**Background**

We supply machine builders, who put our transport units into their own production lines. They need an underride towing AGV with a matching transfer cart. It moves product fixtures between stations where there is no room to turn round. Some builders will tow heavier carts of their own with it.

**Goals**

- Tow 800 kg in all, forwards and backwards, at 30 m/min, with a rated pull of 700 N on a level, dry floor.
- Cope with 2 % slopes, 8 mm dips and curves of 1 m radius.
- The cart bears fixtures of 150 kg, 620 to 640 mm wide and about 1,200 mm long. Their centre of mass lies within 150 mm of the middle.
- Hand the fixture over sideways, 250 mm to either side, under power, pushing with no more than 150 N.
- Couple and uncouple unattended when the vehicle stops up to 25 mm off along the route and the cart stands 10 mm off sideways.
- Run an 8-hour shift.

**Constraints**

- 200 sets a year; manufacturing cost at most 12,000 euros a set.
- Fixture base no higher than 400 mm above the floor.
- Vehicle at most 1,750 x 480 mm. Cart at most 1,500 x 1,150 mm in travel. Together at most 350 kg.
- 48 V supply, drawing 900 W at most.
- Halls already have 50 mm magnetic tape and RFID floor tags.
- People walk on the routes; ISO 3691-4 applies.
- A dead vehicle under a cart must be freed by hand.
- Two people must get the battery out in 15 minutes without a hoist.
- Dry halls, 5 to 40 °C.

The maker is a medium-sized machinery builder with machining, sheet-metal work, welding and assembly. Regular suppliers do castings, forgings, plastics, extrusions, gears, springs, coatings and electronics.

# The design

**Grip without ballast**

I start with the pull. I take the vehicle as 200 kg, so the train is 1,000 kg. Starting at 0.2 m/s² takes 200 N and 2 % rolling drag another 200 N. A 2 % slope adds 200 N, which makes 600 N. The rated 700 N therefore covers the route.

Carrying the cart would give grip for free, but it puts 800 kg through the vehicle's frame and needs a lift of 8 kN in a very low body. I leave the cart on its own castors and only pull it. Grip must then come from the vehicle's own weight, and the 350 kg limit leaves little for ballast. So the drive wheels are pressed down by springs that borrow weight from the body.

At a friction of 0.5, 700 N needs 1,400 N on the driven wheels. I use two drive units, 734 mm apart, each with two wheels. Each spring has 6 mm wire, a 68 mm mean diameter and 3.5 active coils: 81,500 x 6⁴ / (8 x 68³ x 3.5) = 12 N/mm. Pressed from 106 to 61 mm it gives 540 N. With about 240 N of unit weight, the grip is 0.5 x 2 x 780 = 780 N. Stronger springs would unload the four body castors, which keep only about 400 N.

A single drive unit loses. Its two 200 W motors would give 2 x 20 N m / 0.075 m = 533 N. Four give 1,067 N, so grip sets the limit. At 3000 rpm, a 30:1 gearhead and a 15 to 20 tooth chain turn the 150 mm wheels at 75 rpm, or 35 m/min.

**A drive unit that steers itself**

A steering motor on each unit would add two motors and their drivers. I let the two wheels of a unit run at different speeds, and the unit turns itself on a pair of 6909 bearings, 90° each way. A toothed disc and pinion tell an angle sensor where it points. This serves the cost aim and works equally in both directions.

Motors in line with the axle don't fit: two of 172 mm plus two 35 mm wheels make 414 mm, and the inside width is 404 mm. One motor lies ahead of the axle and one behind, each with a short 06B chain.

The bearing block rocks 2.8° each way under a yoke. Over the 289 mm track that is 14 mm, so both wheels stay down when one meets an 8 mm dip. A 25 mm column in two bushes lets the unit drop 10 mm. Its 22 mm spigot takes the traction: 390 N x 131 mm / 1,045 mm³ = 49 MPa. Yoke and block are milled aluminium, because almost every face of them locates or guides something, and a casting would need the same milling. Column and wheel shafts are 42CrMo4, turned and ground.

A linear actuator can raise each unit by 17 mm, so that the vehicle rolls on its castors. The collar then carries 62 x 12 + 240 = 984 N. With lever arms of 61.5 and 30.8 mm that asks 1,965 N of the actuator's 2,500 N.

Two 8 mm cables must follow the swivel. A hanging loop could reach the tyres. I wind them 570° round the spring, in a moulded ring tray, so that swivelling only opens and closes the coil. The inner cable's mean radius stays above 67 mm.

**Meeting a cart that isn't quite there**

One tow pin would let a cart on four swivel castors slew about it. Two pins, 424 mm apart, hold it in line. They are 25 mm, of C45, induction-hardened and ground. All 700 N may hang on one pin, 37 mm above the middle of its upper bush: 700 x 37 / 1,534 = 17 MPa. The upper bush takes 700 x 76 / 39 = 1,364 N, or 3.6 MPa.

Round holes would need exact stopping. Each pocket in the cart's 10 mm hitch plate is a slot, 32 mm wide, which runs 60 mm on toward the middle. The vehicle aims 30 mm short. The leading pin then springs up at once, and the vehicle creeps on until the second finds its slot. Springs raise the pins and a motor's crank pushes them down, so a pin that meets solid plate simply waits. Four acetal rollers on the deck run between flared strips and centre the cart within 2 mm.

For a dead vehicle, a hand-pulled slide with a ramp at each pin lowers it by 30 mm, which leaves it 8 mm under the plate. Levers on the four motor brakes are reached through the wheel arches. The isolator sits in the nose, clear of the cart.

**A low table that pushes gently**

The deck is at 290 mm and the cart's underside at 307 mm, so the 400 mm limit leaves 93 mm for frame, slide and floor. The table runs on two size 30 profile rails, 730 mm apart. A flat floor on the carriages would lie at 373 mm and leave the fixture's sides free. I hang it between the side rails, at 338 mm, so that they wall the fixture in. Those rails are one aluminium extrusion that has both the carriage flange and the floor's ledge, which saves two welded brackets along 1,330 mm. Two toggle clamps hold the fixture, and their jaws adjust to its width.

A rack and a 20 mm radius pinion move the table. A slip hub set to 2.4 N m limits the push to 120 N, or about 140 N from rest. The table uses the same worm gearmotor as the tow pins. Two leads from the vehicle's front nose feed it. They are plugged in by hand, which spares a self-aligning connector on every cart but rules out unattended coupling.

**Body, battery and build**

At 200 sets a year press tools don't pay. The body is laser-cut and bent S235, welded between two 8 mm side plates and powder-coated. Welding moves things, so pin frames and deck bearers are 2 mm narrower than the body's inside and are shimmed. The cart's frame is mostly sawn tube and bar, and its rail seats are milled after welding. Only pieces whose shape asks for it get a mould: the cable tray and the tyres.

A battery under the deck would mean taking out sixteen screws and four rollers. I put the 27 kg pack in a side drawer that runs out 380 mm. The hatch is taller than the cart's guides allow, so the vehicle must leave the cart first.

Motors, drivers, scanners, castors, rails, slides and locks are bought. The power trunks run along one side wall and the signal trunks along the other. Each nose has a scanner, a safety edge and a stop button on a programmable safety relay. Tape sensors turn with the drive units, 30 mm above the floor, and a tag reader hangs under the front nose.

Assembly goes: weld and coat the body, fit castors and drawer, then the electrics. Drive units come up from below, each with its spring held captive by the lift collar. Lifts, pin units and deck follow, and the nose covers slide in last.

**What holds, and what is thin**

- Pull of 700 N: not yet shown. With springs to size, 780 N less 39 N of the vehicle's own drag leaves 741 N, but only if the friction really is 0.5. With both springs 10 % weak it is 687 N, which misses. With both 10 % strong, the leading castors may lift at full pull. Springs must be gauged, and the pull tested. If the friction proves to be under 0.474, the tyres need a grippier compound.
- 800 kg and slopes: met by calculation, with 780 N of grip against 600 N.
- Dips: not shown. In an 8 mm dip the grip is 684 N against 600 N, which leaves 84 N to pull the castors up out of it. That climb has to be worked out once the buyer has told us how long the dips are; if it takes more, the cart needs larger castors.
- Speed: met, 35 m/min on the straight. In tight curves the controller slows to 20 m/min, so that the body's castors stay down.
- Curves of 1 m: the units need 20° of their 90°; met in geometry.
- Fixture of 150 kg: with the table 300 mm out and the load 150 mm off centre, its weight stays 80 mm inside the castors' contact line, and no castor carries more than about 120 kg of its 250 kg. Met for tipping and castors; the floor and its ledges are to be load-tested. The jaws cover 620 to 640 mm.
- Sideways travel: met, 264 mm before the limit switch is touched.
- Push: 140 N from rest by setting; to be tested.
- Coupling: the pins couple unattended on paper, up to 28 mm off along the route and about 15 mm sideways. The table's leads need a hand to plug and pull them, so for a cart whose table is used the target is missed. Before such a cart is released, a self-aligning connector must replace them; its float has to be worked out, and it adds cost to every cart. The cart has no brake, so once uncoupled on a slope it can roll into someone, however carefully it is parked. Before any cart is released it must get a brake that sets itself as the pins let go, can be let off by hand, and grips only the castors' wheels, so that they still swivel when the rollers centre the cart. Its hold on a 2 % slope, the centring of a braked cart and whether the pins' springs can keep the brake off must be tested. The model doesn't yet have the self-aligning connector or the brake.
- Fixture base: met, 338 mm.
- Sizes: met. The vehicle is 1,550 x 427 mm over its screw heads, the cart 1,330 x 1,031 mm over its clamps.
- Mass: estimated at 290 kg; to be weighed.
- Shift: 48 V x 50 Ah / 300 W = 8 h, with no reserve. To be tested, as is the 900 W peak. An ageing battery will fall short, so it needs more capacity or a charge through the hatch contacts during the shift, which the buyer has yet to be asked about. The four drivers could peak at 4 x 12 A x 48 V = 2,304 W, so the controller must cap their current.
- Tape and tags: sensors fitted; reading to be tested.
- Freeing by hand: provided for; to be tested.
- Battery change in 15 minutes: to be tested. One drive unit has to be lifted first, to load the castors; otherwise the open drawer makes the body lean.
- ISO 3691-4: missed as long as an uncoupled cart can roll into someone; the rest is to be assessed and tested.
- Dry halls, 5 to 40 °C: to be tested.
- Cost: not costed, so the 12,000 euros aren't shown; every piece and the assembly must be priced before release. Self-steering units, laser-cut steel, shared gearmotors and nearly identical ends serve it.

design.py (build123d, millimetres) builds the pieces and their assembly, and ends with product, the parts list, where each made piece names the folder of its shop programs. Part 1 of 5:

FILE: design.py
"""Two-way underride towing AGV, 1550 x 420 x 290, coupled to a cart with a sliding table."""

from math import acos, asin, atan2, cos, degrees, hypot, pi, radians, sin, tan

from build123d import *


# Body. y is measured from the middle outward; the front end is the rear end turned half round.
HALF_WIDTH, SIDE_T, CLEARANCE = 210, 8, 30
INSIDE = HALF_WIDTH - SIDE_T
DECK_Z, DECK_T, DECK_Y = 290, 3, 440
UNDER_DECK = DECK_Z - DECK_T
NOSE_Z, NOSE_Y, NOSE_ANGLE, BAND_Z, COVER_T = 270, 700, 9, 219, 2
DRIVE_ARCH = [(234, CLEARANCE, 6), (278, 148, 12), (456, 148, 12), (498, CLEARANCE, 4)]
CASTER_ARCH = [(537, CLEARANCE, 3), (537, 92, 8), (668, 92, 10), (668, CLEARANCE, 3)]
TOE_Y, LEDGE_Z, FLOOR_T = 698, 106, 6
WALL_Y, WALL_T, BROW_Y, BROW_T, BROW_Z, SEAM_Z, SEAM_GAP = 668, 4, 695, 3, 172, 144, 3
SLOT_X, SLOT_Z, SLOT_SIZE = 107, 126, (58, 19)
LAMP_X, LAMP_Z, LAMP_SIZE = 115, 247, (62, 30)
BUMPER_R, BUMPER_CENTRE, BUMPER_T, BUMPER_Z, BUMPER_ANGLE = 450, 298, 27, (40, 88), 26.5
CARRIER_T, BUMPER_SCREW_ANGLES, BUMPER_LEADS = 4, (-18, 0, 18), [(-72, 681), (-118, 681)]
BAY_Y, BULKHEAD_T, HATCH_Y, HATCH_Z, HATCH_T, HATCH_GAP = 158, 5, 157, (38, 280), 4, 2
PORT_Y, PORT_Z, PORT_D = 196, 145, 42
PORT_SCREWS = [(-23, 17), (23, 17)]
SILL_SIZE, LONG_SILL, SHORT_SILL = (20, 4), (164, 232), (501, 534)
LIFTING_HOLE = (500, 222)
FRAME_SCREWS = [(200, 266), (200, 243)]
BEARER_SCREWS, CORNER_SCREW = [(348, 266), (348, 243)], (426, 266)
ROLLER_SPOTS = [(-188, 415), (188, 415)]
COVER_SCREWS = [(-183, 675), (183, 675)]
DECK_SCREWS, DECK_CORNER_SCREWS = [(-140, 143), (140, 143)], [(-156, 405), (156, 405)]
DECK_GAP, DECK_FLOAT, DECK_WASHER = 1, 2, (12, 1)  # whatever goes through the deck may stand DECK_FLOAT off its place
PULL_SPOT, PULL_SIZE = (-105, 292), (26, 46)
GUARD_SCREWS = [(x, z) for x in (-47, 47) for z in (121, 153)]
GUARD_T, GUARD_Z, GUARD_HALF, GUARD_TIP, GUARD_SLOT = 3, (111, 135, 160), 40, 738, 16
SCANNER_HALF, SCANNER_Y, SCANNER_TOP, SCANNER_LEAD = 32, (672, 730), 168, (0, 148)
SCANNER_SCREWS = [(-18, 690), (18, 690)]
PANEL_HOLE = 22.5  # IEC 60947-5-1 panel cut-out
STOP_SPOT, SPEAKER_SPOT = (135, 512), (-140, 512)
START_SPOT, RESET_SPOT, POWER_SPOT, SIGNAL_SPOT = (135, 575), (131, 632), (-128, 600), (0, 618)
PENDANT_SPOT, KEY_SPOT, OUTLET_SPOTS = (-73, 490), (-73, 555), [(40, 632), (-40, 632)]
BEACON_SPOT, DISPLAY_SPOT, DISPLAY_SIZE = (-135, 612), (0, 524), (204, 145)

# Inside the body
SHELF_Z, SHELF_T, SHELF_X = 225, 4, -175
TAB_X, TAB_W, TAB_PLAY = (-100, 100), 40, 0.2
ISOLATOR_SPOT, ISOLATOR_D, ISOLATOR_BODY, ISOLATOR_SCREWS = (-617, 150), 56, 48, [(y, z) for y in (-26, 26) for z in (-26, 26)]
TRUNK_X, TRUNK_Z, TRUNK_HOLE, LEAD_HOLE, BROW_HOLE = 178, 243, 30, 10, 8
DUCT_X, DUCT_Y, DUCT_W = 171, (-35, 62), 40
END_WALL_Y, END_WALL_T, END_SHELF_Y, END_SHELF_Z = 566, 4, 478, 196
SWEEP_R, END_FLOOR_Y = 195, 540
LOOP_D, LOOP_X, LOOP_Y, LOOP_Z, TONGUE, LOOP_EAR = 8, 111, 467, 201, (-20, 442), 16
LOOP_CLAMPS = [(-8, LOOP_Y, 0), (LOOP_X, 545, 90)]
SHIM_T, REST_SIZE, REST_Y, REST_Z = 1, (8, 100, 10), (215, 387), 231
FRAME_HALF = INSIDE - SHIM_T
BEARER_T, BEARER_Y, PAD_T, LIP_Y, CLINCH_HOLE = 5, 399, 2.5, 431, 5.4
BEARER_Z = UNDER_DECK - PAD_T
DRIVER_SPOTS, DRIVER_SIZE = [(-80, 612), (80, 612)], (84, 66, 32)
DRIVER_SOCKETS = {"motor": (35, -12), "signal": (-25, -21), "supply": (20, 18), "link": (-20, 18)}
READER_SCREWS = [(-12, 612), (12, 612)]
IO_SPOT, IO_SIZE, IO_HOLES = (0, 515), (170, 70), [(x, y) for x in (-80, 80) for y in (-30, 30)]
CONTROL_SPOT, CONTROL_SIZE, CONTROL_HOLES = (-105, 0), (100, 110), [(x, y) for x in (-45, 45) for y in (-50, 50)]
BOARD_T, STANDOFF = 2, 12
IO_SOCKETS = {"pin motor": (-58, -27), "lift": (-38, -27), "angle": (-18, -27), "guard": (10, -27), "pin up": (38, -27), "pin down": (58, -27), "left trunk": (-76, 0), "right trunk": (76, 0),
              "bumper": (-62, 27), "lamps": (-50, 27), "drivers": (-35, 27), "scanner": (-10, 27), "panel": (21, 27), "accessory": (51, 27)}
CONTROL_SOCKETS = {"supply": (42, -25), "drive": (42, 2), "safety": (42, 25), "radio": (0, -47), "front": (-42, -26.5), "rear": (-42, 26.5), "links": (-42, 0)}
SHELF_UNITS = {"fuse": ((125, -70), (70, 30, 34)), "contactor": ((125, 60), (56, 54, 50)), "converter": ((15, -70), (96, 70, 36)),
               "safety": ((-28, 92), (140, 70, 50)), "radio": ((-105, -105), (60, 36, 24)), "precharge": ((95, 114), (50, 30, 24))}
EAR = 6

# Battery drawer
PAN_Z, PAN_SIZE, PAN_SCREWS = 230, (112, 70), [(y, z) for y in (-50, 50) for z in (-29, 29)]
CHARGE_Z, CHARGE_SIZE, CONTACT_Z, CHARGE_STUDS = 103, (50, 94), (86, 119), [(-36, 103), (36, 103)]
LOCK_SPOT, LOCK_D, LOCK_FLATS, LOCK_PROUD = (124, 60), 16, 14, 2.5
BAY_FLOOR_T, TRAY_Z, TRAY_T, TRAY_TOP, TRAY_END = 12, 47, 3, 100, 160
CONTACT_PLATE_T, CONTACT_L, THIN_NUT, LUG_T, WASHER_T = 8, 25, 4, 2, 2
SLIDE_L, SLIDE_H, SLIDE_T, SLIDE_WEB, SLIDE_Z, SLIDE_TRAVEL = 400, 44, 13, 5, 78, 380
SLIDE_SCREWS, TRAY_SCREWS, SLIDE_SHIM_T, SLIDE_WASHER_T, TRAY_WINDOW = (-150, 0, 150), (-170, -20, 130), 2, 1, (220, 170)
DRAWER_STOP_X, DRAWER_STOP_Z, DRAWER_STOP_W, DRAWER_BUFFER, DRAWER_SQUEEZE = (-192, -180), 120, 16, (12, 8), 0.4
CAM_REACH, CAM_W, CAM_T, CAM_LAND, CAM_LEAD = 28, 18, 3, 6, 2
BATTERY_X, BATTERY_HALF, BATTERY_H = (-170, 150), 136, 168
BATTERY_SCREWS = [(x, y) for x in (-140, 120) for y in (-110, 110)]
SOCKET_SCREWS = [(184, -28), (184, 28)]

# Drive unit, about its swivel axis
SWIVEL_Y, AXLE_Z, WHEEL_D, WHEEL_X, WHEEL_W, CAP_D = 367, 75, 150, 127, 35, 45
# Its inner parts
RIM_D, SHAFT_D, KEY_W, KEY_H, KEY_DEPTH, KEY_X = 134, 25, 8, 7, 3.3, (103, 159)
BLOCK_X, BLOCK_Y, BLOCK_Z = 92, 32, (30, 105)
BEARING_D, BEARING_W, BORE_END, END_FLOAT = 47, 12, 24, 0.2
BLOCK_SCREWS = [(y, AXLE_Z + z) for y in (-22, 22) for z in (-22, 22)]
BASE_T, BASE_SCREWS = 5, [(x, y) for x in (-55, 55) for y in (-20, 20)]
PLATE_T, MOTOR_Y, MOTOR_HALF, MOTOR_PITCH = 8, 88, 40, 33
MOTOR_SCREWS = [(MOTOR_Y + y, AXLE_Z + z) for y in (-MOTOR_PITCH, MOTOR_PITCH) for z in (-MOTOR_PITCH, MOTOR_PITCH)]
CHAIN_PITCH, CHAIN_ROLLER, CHAIN_LINKS, MOTOR_TEETH, WHEEL_TEETH = 9.525, 6.35, 36, 15, 20  # ISO 606 06B
TEETH_X, TEETH_W, SPACER_W = 111, 5.2, 10
CHAIN_GUARD_X, CHAIN_GUARD_T, CHAIN_GUARD_SCREWS = 122, 1.5, [(47, AXLE_Z), (121, AXLE_Z)]
TAPE_Y, TAPE_SCREWS = 150, (-65, 65)
JUNCTION_SCREWS = [(-22, MOTOR_Y), (22, MOTOR_Y)]
YOKE_X, YOKE_Y, YOKE_Z, YOKE_EAR, ROCKER_D, ROCKER_BUSH = 40, 42.5, (107, 123), (20, AXLE_Z - 18), 16, 20
BOSS_D, BOSS_Z, CHEEK_Z = 60, 131, 165
ROCKER_PADS, ROCKER_PAD, ROCKER_POCKET = [(x, y) for x in (-29, 29) for y in (-18, 18)], (16, 10), (18, 7.7)  # they resist heeling with 14 N m a degree
SADDLE_Y, SADDLE_HOLES = -22, [(58, 124), (72, 124), (80, 124)]
PLATE_TOP, LOOP_TRAY_R, LOOP_TRAY_Z, LOOP_TRAY_T, LOOP_TRAY_LEG_Y = 120, (43, 120), (138, 150), 2, 25
COIL_R, COIL_START, COIL_WRAP, COIL_WINDOW = 82, 30, 570, (40, 84)  # the swivel cables' coil, clockwise from its clamp on the tray
BRAKE_END, BRAKE_LEVER, BRAKE_SWITCH, BRAKE_SWITCH_SIZE = -80, 36, (-69, 126), (20, 10, 14)
COLUMN_D, SPIGOT_D, SPIGOT_L = 25, 22, 17
SPIGOT_TIGHT = SPIGOT_D + 0.055  # u6
SPRING_D, SPRING_WIRE, SPRING_COILS, SPRING_TOP, SPRING_FREE, SPRING_PLATE_T = 74, 6, 3.5, 184, 106, 8  # 12 N/mm, 540 N as fitted
DROOP, LIFT, LIFT_STOP = 10, 17, 18
SEAT_Z, SEAT_TOP, SEAT_D, SEAT_FLANGE, SEAT_PCD = 194, 224, 82, 128, 108
PIVOT_BORE, PIVOT_D, PIVOT_W, BUSH_D, BUSH_L = 45, 68, 12, 28, 15
PIVOT_SEAT = PIVOT_D - 0.02  # N7
BRIDGE_Z, BRIDGE_Y = (202, 212), (-82, 62)
STOP_FINGER, STOP_D, SLEEVE_D, SLEEVE_FLAT, NECK_D, NECK_TOP = 12, 20, 46, 19.2, 34, 246
NECK_TIGHT, CHEEK_X = NECK_D + 0.07, SLEEVE_FLAT + 0.1
DISC_TEETH, PINION_TEETH, DISC_Z = 72, 48, (225, 230)
SENSOR_X, SENSOR_Z, SENSOR_SCREWS, SENSOR_SET = -(DISC_TEETH + PINION_TEETH) / 2, 246, [(-110, -8), (-110, 8)], 1
COLLAR_Z, COLLAR_D, FOLLOWER_D = 258, 58, 16
LEVER_X, LEVER_Z, LEVER_T, LEVER_HUB, LEVER_PIN, FORK_Y = 60, 264, 8, 20, 12, 31
LUG_Y, LUG_TAB, LEVER_FLOAT = (BRIDGE_Y[0], 44), (LEVER_X + 2, LEVER_X + 22), 1.5
ACTUATOR_X, ACTUATOR_Y, ACTUATOR_Z = -150, -60, 232

# Tow pin, drawn raised
PIN_Y, PIN_D, PIN_STROKE, PIN_FLANGE, PIN_PCD = 212, 25, 40, 62, 51
PIN_DECK_SCREWS = [(x, PIN_Y + y) for x in (-32, 32) for y in (-33, 33)]
# Its inner parts
FRAME_Z, FRAME_T, FRAME_Y, APRON_Z = 281, 5, (167, 253), 174
PIN_BLOCK_Z, PIN_BLOCK_Y, GUIDE_Z, PIN_SEAT_Z = (210, 228), (188, 236), 222, 216
PIN_GUIDE_D, PIN_GUIDE_Z, WIPER_D, WIPER_H, FLANGE_SEAT, FLANGE_BORE = 40, (230, 289), 33, 4, 284, 9.5
CRANK_X, CRANK_Z, CRANK_T, GEARMOTOR_SHAFT = -55, 216, 10, 10
GEARMOTOR_HOLES = [(x, z) for x in (-28, 12) for z in (-14, 14)]
GUIDE_X, PIN_SPRINGS = (28, 54), [(x, 200) for x in (-50, -30, 30, 50)]
PIN_SPRING_D, PIN_SPRING_WIRE, PIN_SPRING_COILS, PIN_SPRING_FREE, HOOK = 16, 1.3, 21, 45, 2.2  # each 5.5 N with the pin up, 23 N with it down
POST_Z, POST_LEDGE, POST_LEDGE_R = PIN_BLOCK_Z[0] + 4, (17, 214), 7
RELEASE_Z, RELEASE_T, RELEASE_H, RELEASE_SCREWS, RELEASE_SHOULDER, WAVE_GAP = 150, 5, 34, (-35, 35), 12, 1
RELEASE_TRAVEL, RELEASE_DROP, RELEASE_RAMP, RELEASE_WINDOW, HORN_D, HORN_Y = 120, 30, 18, (166, 204), 16, 179
WAVE_BORE, WAVE_D, WAVE_T, WAVE_FREE, WAVE_PRESS = 8.4, 16, 0.25, 1.9, 0.1  # each 22 N as fitted
SWITCH_OFFSET, SWITCH_HOLES = (16.5, 10), [(-5, 11), (5, -11)]
LEAF_HINGE, LEAF_EYE, LEAF_FREE, LEAF_FLAT, SHOULDER_HEAD = (-6.5, 6), 4, 12, 2, 13

# Casters
CASTER_HOLES, CASTER_TRAIL = [(x, y) for x in (-24, 24) for y in (-39, 39)], 25
CASTER_X, CASTER_Y, CASTER_D = 168, 602, 75
CART_CASTER_H, CART_CASTER_D = 107, 80

# Cart
LEG_X, LEG_Y, TUBE, TUBE_WALL, FOOT_T = 555, 365, 40, 2, 12
BEAM_Z, BAR_Z, BAR_X, TUNNEL_X = 247, (307, 322), 635, 227
BAR_TOP, SEAT_HALF, SEAT_R = 325, 613, 10.5  # the rails' seats are milled into the bars after welding
TUNNEL_Z, STUB_H = BAR_Z[0], BAR_Z[0] - BEAM_Z
GUIDE_T, FLARE, END_BLOCK, DOCK_LUG_Z = 6, 20, (32, BAR_Z[0], 365), 150
GUIDE_Y, GUIDE_FLARE, GUIDE_R = LEG_Y + TUBE / 2 + 6, 40, 11  # flat bar; the radius is that of its centre line
STRIP_W, STRIP_H, STRIP_Y, STRIP_FLARE, STRIP_R = 15, 15, 424, 45, 30
RAIL_L, RAIL_W, RAIL_PITCH, CARRIAGE_X, CARRIAGE_L, CARRIAGE_H = 1200, 28, 80, 230, 120, 45  # HGR30 rail, HGH30HA carriage
RAIL_HOLES = [RAIL_PITCH * k for k in range(-7, 8)]
FRONT_SEAT, REAR_SEAT = (-RAIL_W / 2, RAIL_W / 2 + 3), (-RAIL_W / 2 - 2, RAIL_W / 2 + 2)  # the front rail lies against a shoulder, the rear one is set parallel to it
CARRIAGE_HOLES = [(x, y) for x in (-30, 30) for y in (-20, 20)]
TABLE_X, TABLE_TRAVEL, TABLE_T, TOP_RAIL_Y, WELL_Z = 665, 300, 6, (325, 420), 338
TABLE_Z = BAR_Z[1] + CARRIAGE_H + TABLE_T
BUFFER_D, BUFFER_SPOT, NIPPLE_Z, DOG_X, LIMIT_X, LIMIT_Z, LIMIT_FOOT = 16, (12, 357), 37, 333, 620, 316, 250
DOG_SIZE, DOG_T, DOG_SCREWS = (34, 32), 3, [(x, TABLE_Z - TABLE_T / 2) for x in (-8, 8)]
DOGS, LIMIT_SCREWS = (-DOG_X, 0, DOG_X), [(x, BEAM_Z + STUB_H / 2) for x in (-9, 9)]
HOME_Y, HOME_Z, HOME_SCREWS, HOME_SWITCH_SCREWS = -23, (330, 360), [(-8, 314), (8, 314)], [(0, 335), (0, 355)]
CLAMP_X, CLAMP_Y, CLAMP_AXIS, CLAMP_CRANK, CLAMP_LINK, CLAMP_PLUNGER, JAW_Y, JAW_SIZE = -445, 505, 20, 14, 40, 76, 125, (156, 36)
PLUNGER_THREAD = 36  # the jaw can be set 10 each way, for loads from 620 wide to the well's full width
CLAMP_SCREWS, CLAMP_PLATE_SCREWS = [(x, y) for x in (-30, 30) for y in (28, 76)], [(-35, 107), (35, 107)]
CLIPS = [(-520, 296), (-325, 296), (-45, sum(BAR_Z) / 2), (540, 296)]
SIDE_CLIPS, RIVET_NUT_D = (-150, 150), 6
HITCH_HALF, HITCH_T, HITCH_NOTCH, POCKET_W, POCKET_PLAY, POCKET_RUN = 290, 10, (220, 255), 32, 2, 60
FLOOR_SCREWS = [(x, y) for x in range(-600, 601, 300) for y in (-305, 305)]
HITCH_HOLES = [(-HITCH_HALF + 30, 0), (HITCH_HALF - 30, 0)]  # the plate is screwed down by them while its edges are broken
RACK_MODULE, RACK_TEETH, RACK_Y, RACK_W, RACK_H, TABLE_PINION, TABLE_MOTOR_X, TABLE_MOTOR_Y = 2, 105, 275, 16, 12, 20, 320, 301
RACK_SCREWS = [(TABLE_MOTOR_X + tooth * pi * RACK_MODULE, RACK_Y) for tooth in (-47.5, -15.5, 15.5, 47.5)]  # each over a tooth
SLIP_D, SLIP_SEAT, SLIP_THREAD, SLIP_FLANGE = 30, 21, 20, 10
INLET_X, INLET_Z, INLET_SCREWS = 280, 254, [(x, sum(BAR_Z) / 2) for x in (-20, 20)]

# Sizes that follow from these
FOOT_Z, SLEEVE_Z, STRIP_Z = CART_CASTER_H + FOOT_T, BOSS_Z + LIFT_STOP, TUNNEL_Z - STRIP_H
PIN_L = DECK_Z - 1 + PIN_STROKE - PIN_SEAT_Z
BAY_FLOOR_Z, SLIDE_Y = CLEARANCE + BAY_FLOOR_T, BAY_Y - SLIDE_SHIM_T
TRAY_HALF, LOOP_RISE, LOOP_FLOOR_Z = SLIDE_Y - SLIDE_T, LOOP_Z - END_SHELF_Z, LOOP_TRAY_Z[0] + LOOP_TRAY_T
RELEASE_SPACER, HORN_SPOT = RELEASE_SHOULDER - WAVE_GAP - RELEASE_T, (0, sum(PIN_BLOCK_Z) / 2)
RELEASE_Y, RELEASE_SPOTS = BAY_Y + BULKHEAD_T + RELEASE_SPACER + RELEASE_T / 2, [(x, RELEASE_Z) for x in RELEASE_SCREWS]
PIN_SPRING_Z = (POST_Z + HOOK, FRAME_Z - FRAME_T - HOOK)
ROLLER_Z = COLLAR_Z - FOLLOWER_D / 2
RACK_Z = WELL_Z - TABLE_T - RACK_H + RACK_MODULE
TABLE_MOTOR_Z = RACK_Z - RACK_MODULE * TABLE_PINION / 2
STOP_ANGLE = 90 + degrees(asin((STOP_FINGER + STOP_D) / SEAT_PCD))
LEAF_REACH = (SWITCH_OFFSET[0] + LEAF_HINGE[0], SWITCH_OFFSET[1] + LEAF_HINGE[1])
LEAF_PRESSED = degrees(acos((SHOULDER_HEAD + LEAF_EYE) / 2 / hypot(*LEAF_REACH)) - atan2(LEAF_REACH[1], LEAF_REACH[0]))
PITCH = {3: 0.5, 4: 0.7, 5: 0.8, 6: 1, 8: 1.25}
EDGE_BREAK = 0.3  # milled on the open cut edges of sheet pieces that are too large to tumble; it is not drawn
CLEAR = {3: 3.4, 4: 4.5, 5: 5.5, 6: 6.6, 8: 9}
CUT = Mode.SUBTRACT
X, Y, Z = Vector(1, 0, 0), Vector(0, 1, 0), Vector(0, 0, 1)
WAY = {"x": X, "y": Y, "z": Z}


# Features. Across x a spot is (y, z), across y it is (x, z), across z it is (x, y).
def point(axis, at, spot):
    u, v = spot[:2]
    return Vector({"x": (at, u, v), "y": (u, at, v), "z": (u, v, at)}[axis])


def polar(r, angle, centre=(0, 0)):
    return centre[0] + r * cos(radians(angle)), centre[1] + r * sin(radians(angle))


def shifted(spots, by):
    return [(u + by[0], v + by[1], *rest) for u, v, *rest in spots]


def both_ends(spots):
    return [*spots, *[(-u, -v) for u, v in spots]]


def rectangle(u0, u1, v0, v1, r=0):
    return [(u0, v0, r), (u1, v0, r), (u1, v1, r), (u0, v1, r)]


def window(centre, size, r=0):
    return rectangle(centre[0] - size[0] / 2, centre[0] + size[0] / 2, centre[1] - size[1] / 2, centre[1] + size[1] / 2, r)


def symmetric(half):
    return [*half, *[(-p[0], *p[1:]) for p in reversed(half) if p[0]]]


def link(a, ra, b, rb):
    """The outline round two eyes."""
    heading = degrees(atan2(b[1] - a[1], b[0] - a[0]))
    open_by = degrees(acos((ra - rb) / hypot(b[0] - a[0], b[1] - a[1])))
    return [polar(ra, heading + open_by, a), (*polar(ra, heading + 180, a), "arc"), polar(ra, heading - open_by, a),
            polar(rb, heading - open_by, b), (*polar(rb, heading, b), "arc"), polar(rb, heading + open_by, b)]


def double_d(d, across):
    """A circle with a flat on each side."""
    edge = degrees(acos(across / d))
    return [polar(d / 2, edge), (0, d / 2, "arc"), polar(d / 2, 180 - edge), polar(d / 2, 180 + edge), (0, -d / 2, "arc"), polar(d / 2, -edge)]


def sketch(axis, at, outline):
    """A closed outline. A third number rounds that corner, a negative one chamfers it; "arc" marks a point on an arc."""
    spots, nodes = [point(axis, at, p) for p in outline], []
    for k, corner in enumerate(outline):
        here, r = spots[k], corner[2] if len(corner) > 2 else 0
        if r == "arc" or not r:
            nodes.append((here, r == "arc"))
            continue
        back, on = (spots[k - 1] - here).normalized(), (spots[(k + 1) % len(spots)] - here).normalized()
        half = acos(back.dot(on)) / 2
        reach = r / tan(half) if r > 0 else -r
        bulge = [(here + (back + on).normalized() * (r / sin(half) - r), True)] if r > 0 else []
        nodes += [(here + back * reach, False), *bulge, (here + on * reach, False)]
    edges = []
    for k, (here, on_arc) in enumerate(nodes):
        after, arc_next = nodes[(k + 1) % len(nodes)]
        if on_arc:
            edges.append(Edge.make_three_point_arc(nodes[k - 1][0], here, after))
        elif not arc_next and (after - here).length > 1e-6:
            edges.append(Edge.make_line(here, after))
    return Face(Wire(edges))


def prism(axis, a, b, *outlines, mode=Mode.ADD):
    extrude([sketch(axis, a, o) for o in outlines], amount=abs(b - a), dir=WAY[axis] * (1 if b > a else -1), mode=mode)


def rod(axis, a, b, d, spots=((0, 0),), mode=Mode.ADD):
    with Locations(*[Plane(point(axis, (a + b) / 2, s), z_dir=WAY[axis]) for s in spots]):
        Cylinder(d / 2, abs(b - a), mode=mode)


def holes(axis, a, b, d, spots=((0, 0),)):
    rod(axis, a, b, d, spots, CUT)


def cone(axis, a, b, da, db, spots=((0, 0),), mode=CUT):
    with Locations(*[Plane(point(axis, (a + b) / 2, s), z_dir=WAY[axis] * (1 if b > a else -1)) for s in spots]):
        Cone(da / 2, db / 2, abs(b - a), mode=mode)


def sunk_holes(axis, face, back, d, spots=((0, 0),)):
    """Clearance holes, countersunk in the face for ISO 10642."""
    holes(axis, face, back, CLEAR[d], spots)
    cone(axis, face, face + (2.24 * d - CLEAR[d]) / 2 * (1 if back > face else -1), 2.24 * d, CLEAR[d], spots)


def blind_threads(axis, face, end, d, spots=((0, 0),)):
    """Tapped to end, drilled two pitches further."""
    way, core = 1 if end > face else -1, round(d - PITCH[d] + 0.01, 1)
    bottom = end + way * 2 * PITCH[d]
    holes(axis, face, end, d, spots)
    holes(axis, end, bottom, core, spots)
    cone(axis, bottom, bottom + way * core / 2 / tan(radians(59)), core, 0, spots)


def turned(profile, mode=Mode.ADD):
    """A profile of (radius, z), revolved about z."""
    revolve(sketch("y", 0, profile), Axis.Z, mode=mode)


def strip(path, t, r):
    """The section of bent sheet: path is one face, the metal lies to its left, r is the inside radius."""
    ways = [Vector(b[0] - a[0], b[1] - a[1]).normalized() for a, b in zip(path, path[1:])]
    face, other = [], []
    for k, p in enumerate(path):
        before, after = ways[max(k - 1, 0)], ways[min(k, len(ways) - 1)]
        left = Z.cross(before + after) * (t / (1 + before.dot(after)))
        turn = before.cross(after).Z
        radii = (0, 0) if abs(turn) < 1e-9 else (r + t, r) if turn > 0 else (r, r + t)
        face.append((*p, radii[0]))
        other.append((p[0] + left.X, p[1] + left.Y, radii[1]))
    return face + other[::-1]


def gear(module, teeth):
    """Involute teeth, 20 degrees, with a tooth on +x and a tenth of a module of backlash."""
    pitch_r = module * teeth / 2
    base, root, tip = pitch_r * cos(radians(20)), pitch_r - 1.25 * module, pitch_r + module
    involute = lambda r: tan(acos(min(base / r, 1))) - acos(min(base / r, 1))
    half = lambda r: degrees((pi / 2 - 0.1) / teeth + involute(pitch_r) - involute(r))
    start, outline = max(base, root), []
    for k in range(teeth):
        flank = lambda r, side: polar(r, 360 * k / teeth + side * half(r))
        foot = lambda side: [flank(root, side)] if base > root else []
        outline += [*foot(-1), flank(start, -1), (*flank(pitch_r, -1), "arc"), flank(tip, -1), (*polar(tip, 360 * k / teeth), "arc"),
                    flank(tip, 1), (*flank(pitch_r, 1), "arc"), flank(start, 1), *foot(1)]
    return outline


SEAT_SCREWS = [polar(SEAT_PCD / 2, 45 + 90 * k) for k in range(4)]
SWIVEL_STOPS = [polar(SEAT_PCD / 2, a) for a in (STOP_ANGLE, -STOP_ANGLE)]
LOOP_CLAMP_SCREWS = [polar(LOOP_EAR, turn - 90, (x, y)) for x, y, turn in LOOP_CLAMPS]
COIL_SCREWS = [polar(COIL_R - LOOP_EAR, COIL_START), polar(COIL_R + LOOP_EAR, COIL_START - COIL_WRAP)]
LOOP_TRAY_LEGS = both_ends([(BLOCK_X + PLATE_T / 2, y) for y in (-LOOP_TRAY_LEG_Y, LOOP_TRAY_LEG_Y)])
PIN_SCREWS = [polar(PIN_PCD / 2, 45 + 90 * k, (0, PIN_Y)) for k in range(4)]
BODY_CASTER_SCREWS = [s for x in (-CASTER_X, CASTER_X) for s in shifted(CASTER_HOLES, (x, CASTER_Y))]
SWITCH_SPOTS = [(GUIDE_X[1] + SWITCH_OFFSET[0], GUIDE_Z - PIN_STROKE + SWITCH_OFFSET[1]), (GUIDE_X[0] - SWITCH_OFFSET[0], GUIDE_Z - SWITCH_OFFSET[1])]
SWITCH_SCREWS = [s for spot in SWITCH_SPOTS for s in shifted(SWITCH_HOLES, spot)]


def ears(spot, size):
    """The two screws of an electrical unit."""
    return [(spot[0] + side * (size[0] / 2 + EAR), spot[1]) for side in (-1, 1)]


DRIVER_SCREWS = [s for spot in DRIVER_SPOTS for s in ears(spot, DRIVER_SIZE)]
SHELF_SCREWS = [s for unit in SHELF_UNITS.values() for s in ears(*unit)]


def band_plane(side):
    """On a face of the green band: origin under the ridge, x along the band, y outward."""
    return Pos(0, NOSE_Y + INSIDE * tan(radians(NOSE_ANGLE)), 0) * Rot(0, 0, -side * NOSE_ANGLE)


def bumper_plane(angle):
    """On the carrier's inner face, z toward the middle of its arc."""
    return Pos(0, BUMPER_CENTRE, sum(BUMPER_Z) / 2) * Rot(0, 0, angle) * Pos(0, BUMPER_R - CARRIER_T, 0) * Rot(90, 0, 0)


# The welded body
def side_features():
    half = [*DRIVE_ARCH, *CASTER_ARCH, (TOE_Y, CLEARANCE, 4), (TOE_Y, LEDGE_Z, 3), (WALL_Y + 3, LEDGE_Z + 6, 4), (WALL_Y + 3, BROW_Z - 6, 4),
            (NOSE_Y, BROW_Z + 2, 4), (NOSE_Y, NOSE_Z, 3), (DECK_Y + 2, NOSE_Z, 3), (DECK_Y + 2, DECK_Z, 2)]
    prism("x", 0, SIDE_T, symmetric(half))
    holes("x", 0, SIDE_T, CLEAR[5], symmetric([*FRAME_SCREWS, *BEARER_SCREWS, CORNER_SCREW]))
    holes("x", 0, SIDE_T, 14, symmetric([LIFTING_HOLE]))


def make_plain_side():
    """Through each window a finger hooks a tow pin's release slide."""
    with BuildPart() as side:
        side_features()
        prism("x", 0, SIDE_T, *[rectangle(*sorted(end * y for y in RELEASE_WINDOW), RELEASE_Z - 24, RELEASE_Z + 24, 4) for end in (-1, 1)], mode=CUT)
        holes("x", 0, SIDE_T, ISOLATOR_D, [ISOLATOR_SPOT])
        holes("x", 0, SIDE_T, CLEAR[4], shifted(ISOLATOR_SCREWS, ISOLATOR_SPOT))
    return side.part


def make_hatch_side():
    with BuildPart() as side:
        side_features()
        prism("x", 0, SIDE_T, rectangle(-HATCH_Y, HATCH_Y, *HATCH_Z, 2), mode=CUT)
        holes("x", 0, SIDE_T, PORT_D, symmetric([(PORT_Y, PORT_Z)]))
        holes("x", 0, SIDE_T, CLEAR[4], symmetric(shifted(PORT_SCREWS, (PORT_Y, PORT_Z))))
    return side.part


def make_sill(span):
    """The lip that turns inward at a side plate's foot."""
    half = (span[1] - span[0]) / 2
    with BuildPart() as bar:
        prism("y", -half, half, rectangle(INSIDE - SILL_SIZE[0], INSIDE, CLEARANCE, CLEARANCE + SILL_SIZE[1]))
    return bar.part


def bay_tabs(low, high):
    """They stand in the bulkheads, which are clamped against the cut edges beside them and welded from the drive bays."""
    prism("z", low, high, *[window((x, 0), (TAB_W, 2 * (BAY_Y + BULKHEAD_T))) for x in TAB_X])


def make_battery_floor():
    with BuildPart() as floor:
        prism("z", CLEARANCE, BAY_FLOOR_Z, rectangle(-INSIDE, INSIDE, -BAY_Y, BAY_Y))
        bay_tabs(CLEARANCE, BAY_FLOOR_Z)
        prism("z", CLEARANCE, BAY_FLOOR_Z, rectangle(-INSIDE - 10, -INSIDE + 16, LOCK_SPOT[0] - 32, LOCK_SPOT[0] + 14, 3), mode=CUT)
        sunk_holes("z", CLEARANCE, BAY_FLOOR_Z, 5, SOCKET_SCREWS)
    return floor.part


def make_bulkhead():
    outer = BAY_Y + BULKHEAD_T
    with BuildPart() as wall:
        prism("x", -INSIDE, INSIDE, strip([(outer, CLEARANCE), (outer, UNDER_DECK), (BAY_Y - 24, UNDER_DECK)], BULKHEAD_T, BULKHEAD_T))
        holes("y", BAY_Y, outer, TRUNK_HOLE, symmetric([(TRUNK_X, TRUNK_Z)]))
        holes("y", BAY_Y, outer, CLEAR[5], [(x, SLIDE_Z) for x in SLIDE_SCREWS])
        holes("y", BAY_Y, outer, 6, RELEASE_SPOTS)
        for top, t in ((BAY_FLOOR_Z, BAY_FLOOR_T), (SHELF_Z, SHELF_T)):
            prism("y", BAY_Y, outer, *[window((x, top - t / 2), (TAB_W + 2 * TAB_PLAY, t + 2 * TAB_PLAY)) for x in TAB_X], mode=CUT)
        holes("z", UNDER_DECK - BULKHEAD_T, UNDER_DECK, 4, DECK_SCREWS)
    return wall.part


def make_drawer_stop():
    """About its buffer's axis. The buffer is screwed out until the hatch, with the lock's cam behind the side plate, just squeezes it."""
    with BuildPart() as block:
        prism("x", *DRAWER_STOP_X, window((0, 0), (DRAWER_STOP_W, DRAWER_STOP_W)))
        holes("x", *DRAWER_STOP_X, 4)
    return block.part


def make_slide_shim():
    """Stands on the bay's floor behind a drawer slide; it is picked from 0.5 to 3.5, in steps of 0.5, to suit weldment and tray.
    Washers under the screws' heads make it up to 3 or 3.5, so that their tips stay inside the slide's web."""
    with BuildPart() as shim:
        prism("y", SLIDE_Y, BAY_Y, rectangle(-SLIDE_L / 2, SLIDE_L / 2, BAY_FLOOR_Z, SLIDE_Z + SLIDE_H / 2, 6))
        holes("y", SLIDE_Y, BAY_Y, CLEAR[6], [(x, SLIDE_Z) for x in SLIDE_SCREWS])
    return shim.part


def make_frame_rest():
    """A pin frame or deck bearer stands on two of these until it is shimmed and screwed."""
    width, length, height = REST_SIZE
    with BuildPart() as bar:
        prism("y", -length / 2, length / 2, rectangle(INSIDE - width, INSIDE, REST_Z - height, REST_Z))
    return bar.part


def make_shim():
    """Fills the gap between a frame's leg and the side plate; it is picked from 0.5, 1 and 1.5 to suit the weldment."""
    top = CORNER_SCREW[1] + 5
    with BuildPart() as shim:
        prism("x", FRAME_HALF, INSIDE, rectangle(-11, 11, REST_Z, top + 4, 2))
        prism("x", FRAME_HALF, INSIDE, rectangle(-3.5, 3.5, REST_Z - 10, top, 3.5), mode=CUT)
    return shim.part


def make_shelf():
    low = SHELF_Z - SHELF_T
    with BuildPart() as shelf:
        prism("z", low, SHELF_Z, rectangle(SHELF_X, INSIDE, -BAY_Y, BAY_Y))
        bay_tabs(low, SHELF_Z)
        prism("z", low, SHELF_Z, window((INSIDE - 22, 0), (26, 70), 8), mode=CUT)
        holes("z", low, SHELF_Z, 4, SHELF_SCREWS)
        holes("z", low, SHELF_Z, 4.2, shifted(CONTROL_HOLES, CONTROL_SPOT))
    return shelf.part


def make_bridge():
    with BuildPart() as bridge:
        prism("z", *BRIDGE_Z, rectangle(-INSIDE, INSIDE, *BRIDGE_Y))
        holes("z", *BRIDGE_Z, SEAT_D + 0.4)
        holes("z", *BRIDGE_Z, CLEAR[8], SEAT_SCREWS + SWIVEL_STOPS)
        holes("z", *BRIDGE_Z, 4, SENSOR_SCREWS + COIL_SCREWS[1:])
        prism("z", *BRIDGE_Z, *[rectangle(LUG_TAB[0] - 0.2, LUG_TAB[1] + 0.2, y - 0.2, y + LEVER_T + 0.2) for y in LUG_Y], mode=CUT)
    return bridge.part


def make_lever_lug():
    """Its tab stands in a slot of the bridge."""
    with BuildPart() as lug:
        prism("y", 0, LEVER_T, [(LEVER_X - 10, BRIDGE_Z[1]), (LEVER_X + 34, BRIDGE_Z[1]), (LEVER_X + 14, LEVER_Z + 15, 12), (LEVER_X - 16, LEVER_Z + 15, 12)])
        prism("y", 0, LEVER_T, rectangle(*LUG_TAB, BRIDGE_Z[0] + 1, BRIDGE_Z[1]))
        holes("y", 0, LEVER_T, LEVER_PIN + 0.2, [(LEVER_X, LEVER_Z)])
    return lug.part


def make_actuator_lug():
    with BuildPart() as lug:
        prism("y", -LEVER_T / 2, LEVER_T / 2, [(ACTUATOR_X - 26, BRIDGE_Z[1]), (ACTUATOR_X + 12, BRIDGE_Z[1]), (ACTUATOR_X + 12, ACTUATOR_Z + 12, 10), (ACTUATOR_X - 12, ACTUATOR_Z + 12, 10)])
        holes("y", -LEVER_T / 2, LEVER_T / 2, 8.1, [(ACTUATOR_X, ACTUATOR_Z)])
    return lug.part


def make_end_floor():
    low, corner = LEDGE_Z - FLOOR_T, BUMPER_CENTRE + BUMPER_R * cos(asin(INSIDE / BUMPER_R))
    with BuildPart() as floor:
        prism("z", low, LEDGE_Z, [(-INSIDE, END_FLOOR_Y), (INSIDE, END_FLOOR_Y), (INSIDE, corner), (0, BUMPER_CENTRE + BUMPER_R, "arc"), (-INSIDE, corner)])
        holes("z", low, LEDGE_Z, 2 * SWEEP_R, [(0, SWIVEL_Y)])
        holes("z", low, LEDGE_Z, 6, BODY_CASTER_SCREWS)
        holes("z", low, LEDGE_Z, 4, DRIVER_SCREWS)
        holes("z", low, LEDGE_Z, CLEAR[4], READER_SCREWS)
        holes("z", low, LEDGE_Z, LEAD_HOLE, [*BUMPER_LEADS, (0, READER_SCREWS[0][1] - 22)])
    return floor.part


def make_bumper_carrier():
    angle, centre = degrees(asin((INSIDE - 0.2) / BUMPER_R)), (0, BUMPER_CENTRE)
    arc = lambda r, way: [polar(r, 90 - way * angle, centre), (*polar(r, 90, centre), "arc"), polar(r, 90 + way * angle, centre)]
    with BuildPart() as carrier:
        prism("z", CLEARANCE, LEDGE_Z - FLOOR_T, arc(BUMPER_R, 1) + arc(BUMPER_R - CARRIER_T, -1))
        with Locations(*[bumper_plane(a) for a in BUMPER_SCREW_ANGLES]):
            Cylinder(CLEAR[5] / 2, 3 * CARRIER_T, mode=CUT)
        with Locations(bumper_plane(12)):
            Cylinder(6, 3 * CARRIER_T, mode=CUT)
    return carrier.part


def make_end_wall():
    """The swivel cables come in beside the shelf's tongue and cross the tyres' path on top of the shelf."""
    outer, shelf = END_WALL_Y + END_WALL_T, (END_SHELF_Z - END_WALL_T, END_SHELF_Z)
    with BuildPart() as wall:
        prism("x", -INSIDE, INSIDE, strip([(outer, LEDGE_Z), (outer, END_SHELF_Z), (TONGUE[1], END_SHELF_Z)], END_WALL_T, END_WALL_T))
        prism("y", END_WALL_Y, outer, *[window((side * INSIDE, LEDGE_Z), (144, 36), 6) for side in (-1, 1)], mode=CUT)
        prism("z", *shelf, rectangle(-INSIDE - 10, TONGUE[0], TONGUE[1] - 10, END_SHELF_Y, 4), mode=CUT)
        holes("z", *shelf, 4.2, shifted(IO_HOLES, IO_SPOT))
        holes("z", *shelf, 4, LOOP_CLAMP_SCREWS)
    return wall.part


def make_nose_wall():
    back = WALL_Y - WALL_T
    with BuildPart() as wall:
        prism("y", back, WALL_Y, rectangle(-INSIDE, INSIDE, LEDGE_Z, BROW_Z - 3))
        prism("y", back, WALL_Y, *[window((x, SLOT_Z), SLOT_SIZE, SLOT_SIZE[1] / 2) for x in (-SLOT_X, SLOT_X)], mode=CUT)
        holes("y", back, WALL_Y, 4, GUARD_SCREWS)
        holes("y", back, WALL_Y, 14, [SCANNER_LEAD])
    return wall.part


def make_brow():
    top, half = NOSE_Z - COVER_T, INSIDE
    with BuildPart() as brow:
        prism("x", -half, half, strip([(WALL_Y + BROW_T, SEAM_Z), (WALL_Y + BROW_T, BROW_Z), (BROW_Y, BROW_Z), (BROW_Y, top), (BROW_Y - 38, top)], BROW_T, BROW_T))
        prism("z", SEAM_Z, BROW_Z + BROW_T, rectangle(-56, 56, WALL_Y - 10, WALL_Y + 9, 2), mode=CUT)
        prism("z", SEAM_Z, BAND_Z, *[rectangle(x - SEAM_GAP, x + SEAM_GAP, WALL_Y, BROW_Y) for x in (-half, half)], mode=CUT)
        holes("z", top - BROW_T, top, CLINCH_HOLE, COVER_SCREWS)
        holes("z", BROW_Z, BROW_Z + BROW_T, BROW_HOLE, BUMPER_LEADS)
        prism("y", BROW_Y - BROW_T, BROW_Y, *[window((x, LAMP_Z - 4), (24, 16), 7) for x in (-LAMP_X, LAMP_X)], mode=CUT)
    return brow.part


# Covers
def cover_features():
    """Top, the riser whose lip slides in between deck and bearer, and the two faces of the band."""
    low, half, bend = NOSE_Z - COVER_T, INSIDE - 1, 2 * COVER_T
    ridge = band_plane(1).position.Y - bend / cos(radians(NOSE_ANGLE))
    start = DECK_Y + COVER_T + 10
    prism("z", low, NOSE_Z, symmetric([(half, start), (half, ridge - half * tan(radians(NOSE_ANGLE))), (0, ridge)]))
    prism("x", -half, half, strip([(start, NOSE_Z), (DECK_Y + COVER_T, NOSE_Z), (DECK_Y + COVER_T, BEARER_Z + COVER_T), (LIP_Y, BEARER_Z + COVER_T)], COVER_T, COVER_T))
    for side in (-1, 1):
        first = bend * tan(radians(NOSE_ANGLE))
        section = sketch("x", side * (first + 0.3), strip([(0, BAND_Z), (0, NOSE_Z), (-bend - 1, NOSE_Z)], COVER_T, COVER_T))
        along, out = (band_plane(side) * Pos(v) for v in (X * side, Y))
        extrude(band_plane(side) * section, amount=half / cos(radians(NOSE_ANGLE)) - 0.6, dir=along.position - band_plane(side).position)
        opening = sketch("y", -COVER_T, window((side * LAMP_X, LAMP_Z), (LAMP_SIZE[0] - 4, LAMP_SIZE[1] - 4), 8))
        extrude(band_plane(side) * opening, amount=COVER_T, dir=out.position - band_plane(side).position, mode=CUT)
    holes("z", low, NOSE_Z, CLEAR[4], COVER_SCREWS)
    holes("z", low, NOSE_Z, PANEL_HOLE, [STOP_SPOT, SPEAKER_SPOT])


def make_front_cover():
    with BuildPart() as cover:
        cover_features()
        holes("z", NOSE_Z - COVER_T, NOSE_Z, PANEL_HOLE, [START_SPOT, RESET_SPOT, POWER_SPOT, SIGNAL_SPOT, PENDANT_SPOT, KEY_SPOT, *OUTLET_SPOTS])
    return cover.part


def make_rear_cover():
    with BuildPart() as cover:
        cover_features()
        holes("z", NOSE_Z - COVER_T, NOSE_Z, PANEL_HOLE, [BEACON_SPOT])
        prism("z", NOSE_Z - COVER_T, NOSE_Z, window(DISPLAY_SPOT, (DISPLAY_SIZE[0] - 12, DISPLAY_SIZE[1] - 7), 1), mode=CUT)
    return cover.part


def make_deck():
    with BuildPart() as deck:
        prism("z", UNDER_DECK, DECK_Z, rectangle(DECK_GAP - INSIDE, INSIDE - DECK_GAP, -DECK_Y, DECK_Y, 2))
        for d, spots in ((PIN_FLANGE, [(0, PIN_Y)]), (5, ROLLER_SPOTS), (4, DECK_SCREWS + DECK_CORNER_SCREWS + PIN_DECK_SCREWS)):
            holes("z", UNDER_DECK, DECK_Z, d + 2 * DECK_FLOAT, both_ends(spots))
        prism("z", UNDER_DECK, DECK_Z, *[window(s, (PULL_SIZE[0] - 4, PULL_SIZE[1] - 4), 4) for s in both_ends([PULL_SPOT])], mode=CUT)
    return deck.part

def make_deck_bearer():
    y0, y1 = BEARER_SCREWS[0][0] - 12, DECK_Y - 3
    with BuildPart() as bearer:
        prism("y", y0, y1, strip([(FRAME_HALF, REST_Z), (FRAME_HALF, BEARER_Z), (-FRAME_HALF, BEARER_Z), (-FRAME_HALF, REST_Z)], BEARER_T, BEARER_T))
        prism("z", BEARER_Z - BEARER_T, BEARER_Z, rectangle(-INSIDE + 34, INSIDE - 34, y0 - 20, BEARER_Y, 10), mode=CUT)
        prism("z", BEARER_Z - BEARER_T, BEARER_Z, rectangle(LEVER_X - 24, LEVER_X + 40, y0, SWIVEL_Y + LUG_Y[1] + LEVER_T + 3, 6), mode=CUT)
        holes("x", -INSIDE, INSIDE, 5, [*BEARER_SCREWS, CORNER_SCREW])
        holes("z", BEARER_Z - BEARER_T, BEARER_Z, 5, ROLLER_SPOTS)
        holes("z", BEARER_Z - BEARER_T, BEARER_Z, 4, DECK_CORNER_SCREWS)
    return bearer.part


def make_roller_pad():
    """About the roller's axis; the left one is the right one turned over."""
    screw = tuple(a - b for a, b in zip(DECK_CORNER_SCREWS[1], ROLLER_SPOTS[1]))
    with BuildPart() as pad:
        prism("z", -PAD_T / 2, PAD_T / 2, rectangle(screw[0] - 8, 5, screw[1] - 6, 12, 3))
        holes("z", -PAD_T / 2, PAD_T / 2, CLEAR[5])
        holes("z", -PAD_T / 2, PAD_T / 2, CLEAR[4], [screw])
    return pad.part


def make_roller():
    with BuildPart() as roller:
        turned([(8, 0, -0.3), (12, 0), (12, 1), (22, 1, -1), (22, 10, -2), (11.2, 10), (11.2, 5.8), (8, 5.8)])
    return roller.part


def make_roller_stud():
    with BuildPart() as stud:
        turned([(CLEAR[5] / 2, 0), (7.9, 0, -0.5), (7.9, 6), (11, 6), (11, 10, -0.5), (6.1, 10), (CLEAR[5] / 2, 6.65)])
    return stud.part


def make_guard_back():
    with BuildPart() as plate:
        prism("y", WALL_Y, WALL_Y + GUARD_T, rectangle(-54, 54, LEDGE_Z + 2, BROW_Z - 3, 3))
        prism("y", WALL_Y, WALL_Y + GUARD_T, *[window(s, (CLEAR[4], GUARD_SLOT), CLEAR[4] / 2) for s in GUARD_SCREWS], mode=CUT)
        holes("y", WALL_Y, WALL_Y + GUARD_T, 14, [SCANNER_LEAD])
    return plate.part


GUARD_OUTLINE = symmetric([(GUARD_HALF, WALL_Y + GUARD_T), (GUARD_HALF, GUARD_TIP - 14, 6), (GUARD_HALF - 14, GUARD_TIP, 6)])


def make_guard_floor():
    with BuildPart() as plate:
        prism("z", 0, GUARD_T, GUARD_OUTLINE)
        sunk_holes("z", 0, GUARD_T, 3, SCANNER_SCREWS)
    return plate.part


def make_guard_rail():
    with BuildPart() as plate:
        prism("z", 0, GUARD_T, GUARD_OUTLINE)
        prism("z", 0, GUARD_T, symmetric([(SCANNER_HALF + 1, WALL_Y), (SCANNER_HALF + 1, SCANNER_Y[1] + 1, 17)]), mode=CUT)
    return plate.part


# The battery drawer
def make_hatch():
    a, b = -HALF_WIDTH, -HALF_WIDTH + HATCH_T
    with BuildPart() as hatch:
        prism("x", a, b, rectangle(-HATCH_Y + HATCH_GAP, HATCH_Y - HATCH_GAP, HATCH_Z[0] + HATCH_GAP, HATCH_Z[1] - HATCH_GAP, 2))
        prism("x", a, b, window((0, PAN_Z), (PAN_SIZE[0] - 22, PAN_SIZE[1] - 20), 4), window((0, CHARGE_Z), CHARGE_SIZE, 3), mode=CUT)
        holes("x", a, b, 4, shifted(PAN_SCREWS, (0, PAN_Z)))
        holes("x", a, b, 5, CHARGE_STUDS)
        prism("x", a, b, shifted(double_d(LOCK_D + 0.3, LOCK_FLATS + 0.3), LOCK_SPOT), mode=CUT)
    return hatch.part


def make_battery_tray():
    front = -HALF_WIDTH + HATCH_T
    with BuildPart() as tray:
        prism("x", front, TRAY_END, strip([(-TRAY_HALF, TRAY_TOP), (-TRAY_HALF, TRAY_Z), (TRAY_HALF, TRAY_Z), (TRAY_HALF, TRAY_TOP)], TRAY_T, TRAY_T))
        prism("z", TRAY_Z, TRAY_Z + TRAY_T, rectangle(front - 10, front + 20, LOCK_SPOT[0] - 32, LOCK_SPOT[0] + 11, 3), mode=CUT)
        prism("z", TRAY_Z, TRAY_Z + TRAY_T, window((sum(BATTERY_X) / 2, 0), TRAY_WINDOW, 20), mode=CUT)
        holes("z", TRAY_Z, TRAY_Z + TRAY_T, CLEAR[6], BATTERY_SCREWS)
        for side in (-1, 1):
            sunk_holes("y", side * (TRAY_HALF - TRAY_T), side * TRAY_HALF, 4, [(x, SLIDE_Z) for x in TRAY_SCREWS])
    return tray.part


def make_contact_plate():
    a = -HALF_WIDTH + HATCH_T
    with BuildPart() as plate:
        prism("x", a, a + CONTACT_PLATE_T, window((0, CHARGE_Z), (CHARGE_SIZE[0] + 40, CHARGE_SIZE[1] + 8)))
        holes("x", a, a + CONTACT_PLATE_T, CLEAR[5], CHARGE_STUDS)
        holes("x", a, a + CONTACT_PLATE_T, 8.2, [(0, z) for z in CONTACT_Z])
    return plate.part


def make_charging_contact():
    """A thin nut holds it in the plate; the lug is clamped between that nut and a second one, so no plastic lies in the joint."""
    with BuildPart() as contact:
        turned([(0, -CONTACT_L), (4, -CONTACT_L, -1), (4, -6), (3.2, -6), (3.2, -3), (4, -3), (4, 0), (11, 0), (11, HATCH_T, -1), (0, HATCH_T)])
    return contact.part


def make_bearing_block():
    axle = [(0, AXLE_Z)]
    with BuildPart() as block:
        prism("z", *BLOCK_Z, rectangle(-BLOCK_X, BLOCK_X, -BLOCK_Y, BLOCK_Y))
        for side in (-1, 1):
            holes("x", side * (BORE_END - END_FLOAT), side * BLOCK_X, BEARING_D, axle)
            holes("x", side * (BORE_END - 3), side * BORE_END, 40, axle)
            cone("x", side * BLOCK_X, side * (BLOCK_X - 0.5), BEARING_D + 1, BEARING_D, axle)
            blind_threads("x", side * BLOCK_X, side * (BLOCK_X - 14), 6, BLOCK_SCREWS)
        holes("y", -BLOCK_Y, BLOCK_Y, ROCKER_BUSH, axle)
        blind_threads("z", BLOCK_Z[0], BLOCK_Z[0] + 13, 6, BASE_SCREWS)
    return block.part


def make_wheel_shaft():
    """Along z, which is x of the unit; the keyway (DIN 6885) faces +x."""
    r, end, half = SHAFT_D / 2, WHEEL_X + WHEEL_W - 1, KEY_W / 2 - 0.015
    with BuildPart() as shaft:
        turned([(0, BORE_END - 0.5), (r + 0.005, BORE_END - 0.5, -0.5), (r + 0.005, BORE_END + BEARING_W), (15, BORE_END + BEARING_W), (15, BLOCK_X - BEARING_W),
                (r + 0.005, BLOCK_X - BEARING_W), (r + 0.005, BLOCK_X), (r - 0.02, BLOCK_X + 1), (r - 0.02, end, -0.5), (0, end)])
        prism("x", r - 4, r, rectangle(-half, half, *KEY_X, half), mode=CUT)
        blind_threads("z", end, end - 20, 8)
    return shaft.part


def make_shaft_spacer():
    with BuildPart() as spacer:
        turned([(SHAFT_D / 2 + 0.1, 0), (15.5, 0, -0.3), (15.5, SPACER_W, -0.3), (SHAFT_D / 2 + 0.1, SPACER_W)])
    return spacer.part


def keyed_bore(a, b, d, width, depth):
    """A bore with its keyway (DIN 6885) toward +x."""
    holes("z", a, b, d)
    prism("z", a, b, rectangle(0, d / 2 + depth, -width / 2, width / 2), mode=CUT)


def make_wheel_hub():
    r = SHAFT_D / 2
    with BuildPart() as hub:
        turned([(r, 0, -0.5), (RIM_D / 2, 0, -1), (RIM_D / 2, WHEEL_W, -1), (r, WHEEL_W, -0.5)])
        keyed_bore(0, WHEEL_W, SHAFT_D, KEY_W, KEY_DEPTH)
    return hub.part


def make_tyre():
    with BuildPart() as tyre:
        turned([(RIM_D / 2, 1), (WHEEL_D / 2, 1, 3), (WHEEL_D / 2, WHEEL_W - 1, 3), (RIM_D / 2, WHEEL_W - 1)])
    return tyre.part


def make_hub_cap():
    with BuildPart() as cap:
        turned([(CLEAR[8] / 2, 0), (CAP_D / 2, 0), (CAP_D / 2, 6, -2), (8.96, 6), (CLEAR[8] / 2, 1.54)])
    return cap.part


def make_motor_plate():
    a, b = BLOCK_X, BLOCK_X + PLATE_T
    with BuildPart() as plate:
        prism("x", a, b, rectangle(-BLOCK_Y - 2, MOTOR_Y + 46, BLOCK_Z[0] - 1, PLATE_TOP, 6))
        holes("x", a, b, 40, [(0, AXLE_Z)])
        holes("x", a, b, CLEAR[6], BLOCK_SCREWS)
        # slots, to tension the chain
        prism("x", a, b, window((MOTOR_Y, AXLE_Z), (39, 35), 17.5), *[window(s, (CLEAR[6] + 4, CLEAR[6]), CLEAR[6] / 2) for s in MOTOR_SCREWS], mode=CUT)
        holes("x", a, b, 4, CHAIN_GUARD_SCREWS)
        blind_threads("z", PLATE_TOP, PLATE_TOP - 9, 4, [s for s in LOOP_TRAY_LEGS if s[0] > 0])
    return plate.part


def make_chain_guard():
    outer, inner, half = CHAIN_GUARD_X + CHAIN_GUARD_T, BLOCK_X + PLATE_T + 2, 42
    (y0, y1), (z0, z1), corner = (-half, MOTOR_Y + half + 2), (AXLE_Z - half, AXLE_Z + half), 3 * CHAIN_GUARD_T
    with BuildPart() as guard:
        prism("y", y0 + corner, y1 - corner, strip([(inner, z0), (outer, z0), (outer, z1), (inner, z1)], CHAIN_GUARD_T, CHAIN_GUARD_T))
        prism("z", z0 + corner, z1 - corner, strip([(inner, y0), (outer, y0), (outer, y1), (inner, y1)], CHAIN_GUARD_T, CHAIN_GUARD_T))
        holes("x", CHAIN_GUARD_X, outer, 44, [(0, AXLE_Z)])
        holes("x", CHAIN_GUARD_X, outer, CLEAR[4], CHAIN_GUARD_SCREWS)
    return guard.part


def make_base_plate():
    low = BLOCK_Z[0] - BASE_T
    with BuildPart() as plate:
        prism("z", low, BLOCK_Z[0], symmetric([(78, -TAPE_Y - 14, 6), (BLOCK_X - 2, -TAPE_Y + 22, 20), (BLOCK_X - 2, TAPE_Y - 22, 20), (78, TAPE_Y + 14, 6)]))
        sunk_holes("z", low, BLOCK_Z[0], 6, BASE_SCREWS)
        holes("z", low, BLOCK_Z[0], 4, both_ends([(x, TAPE_Y) for x in TAPE_SCREWS]))
    return plate.part
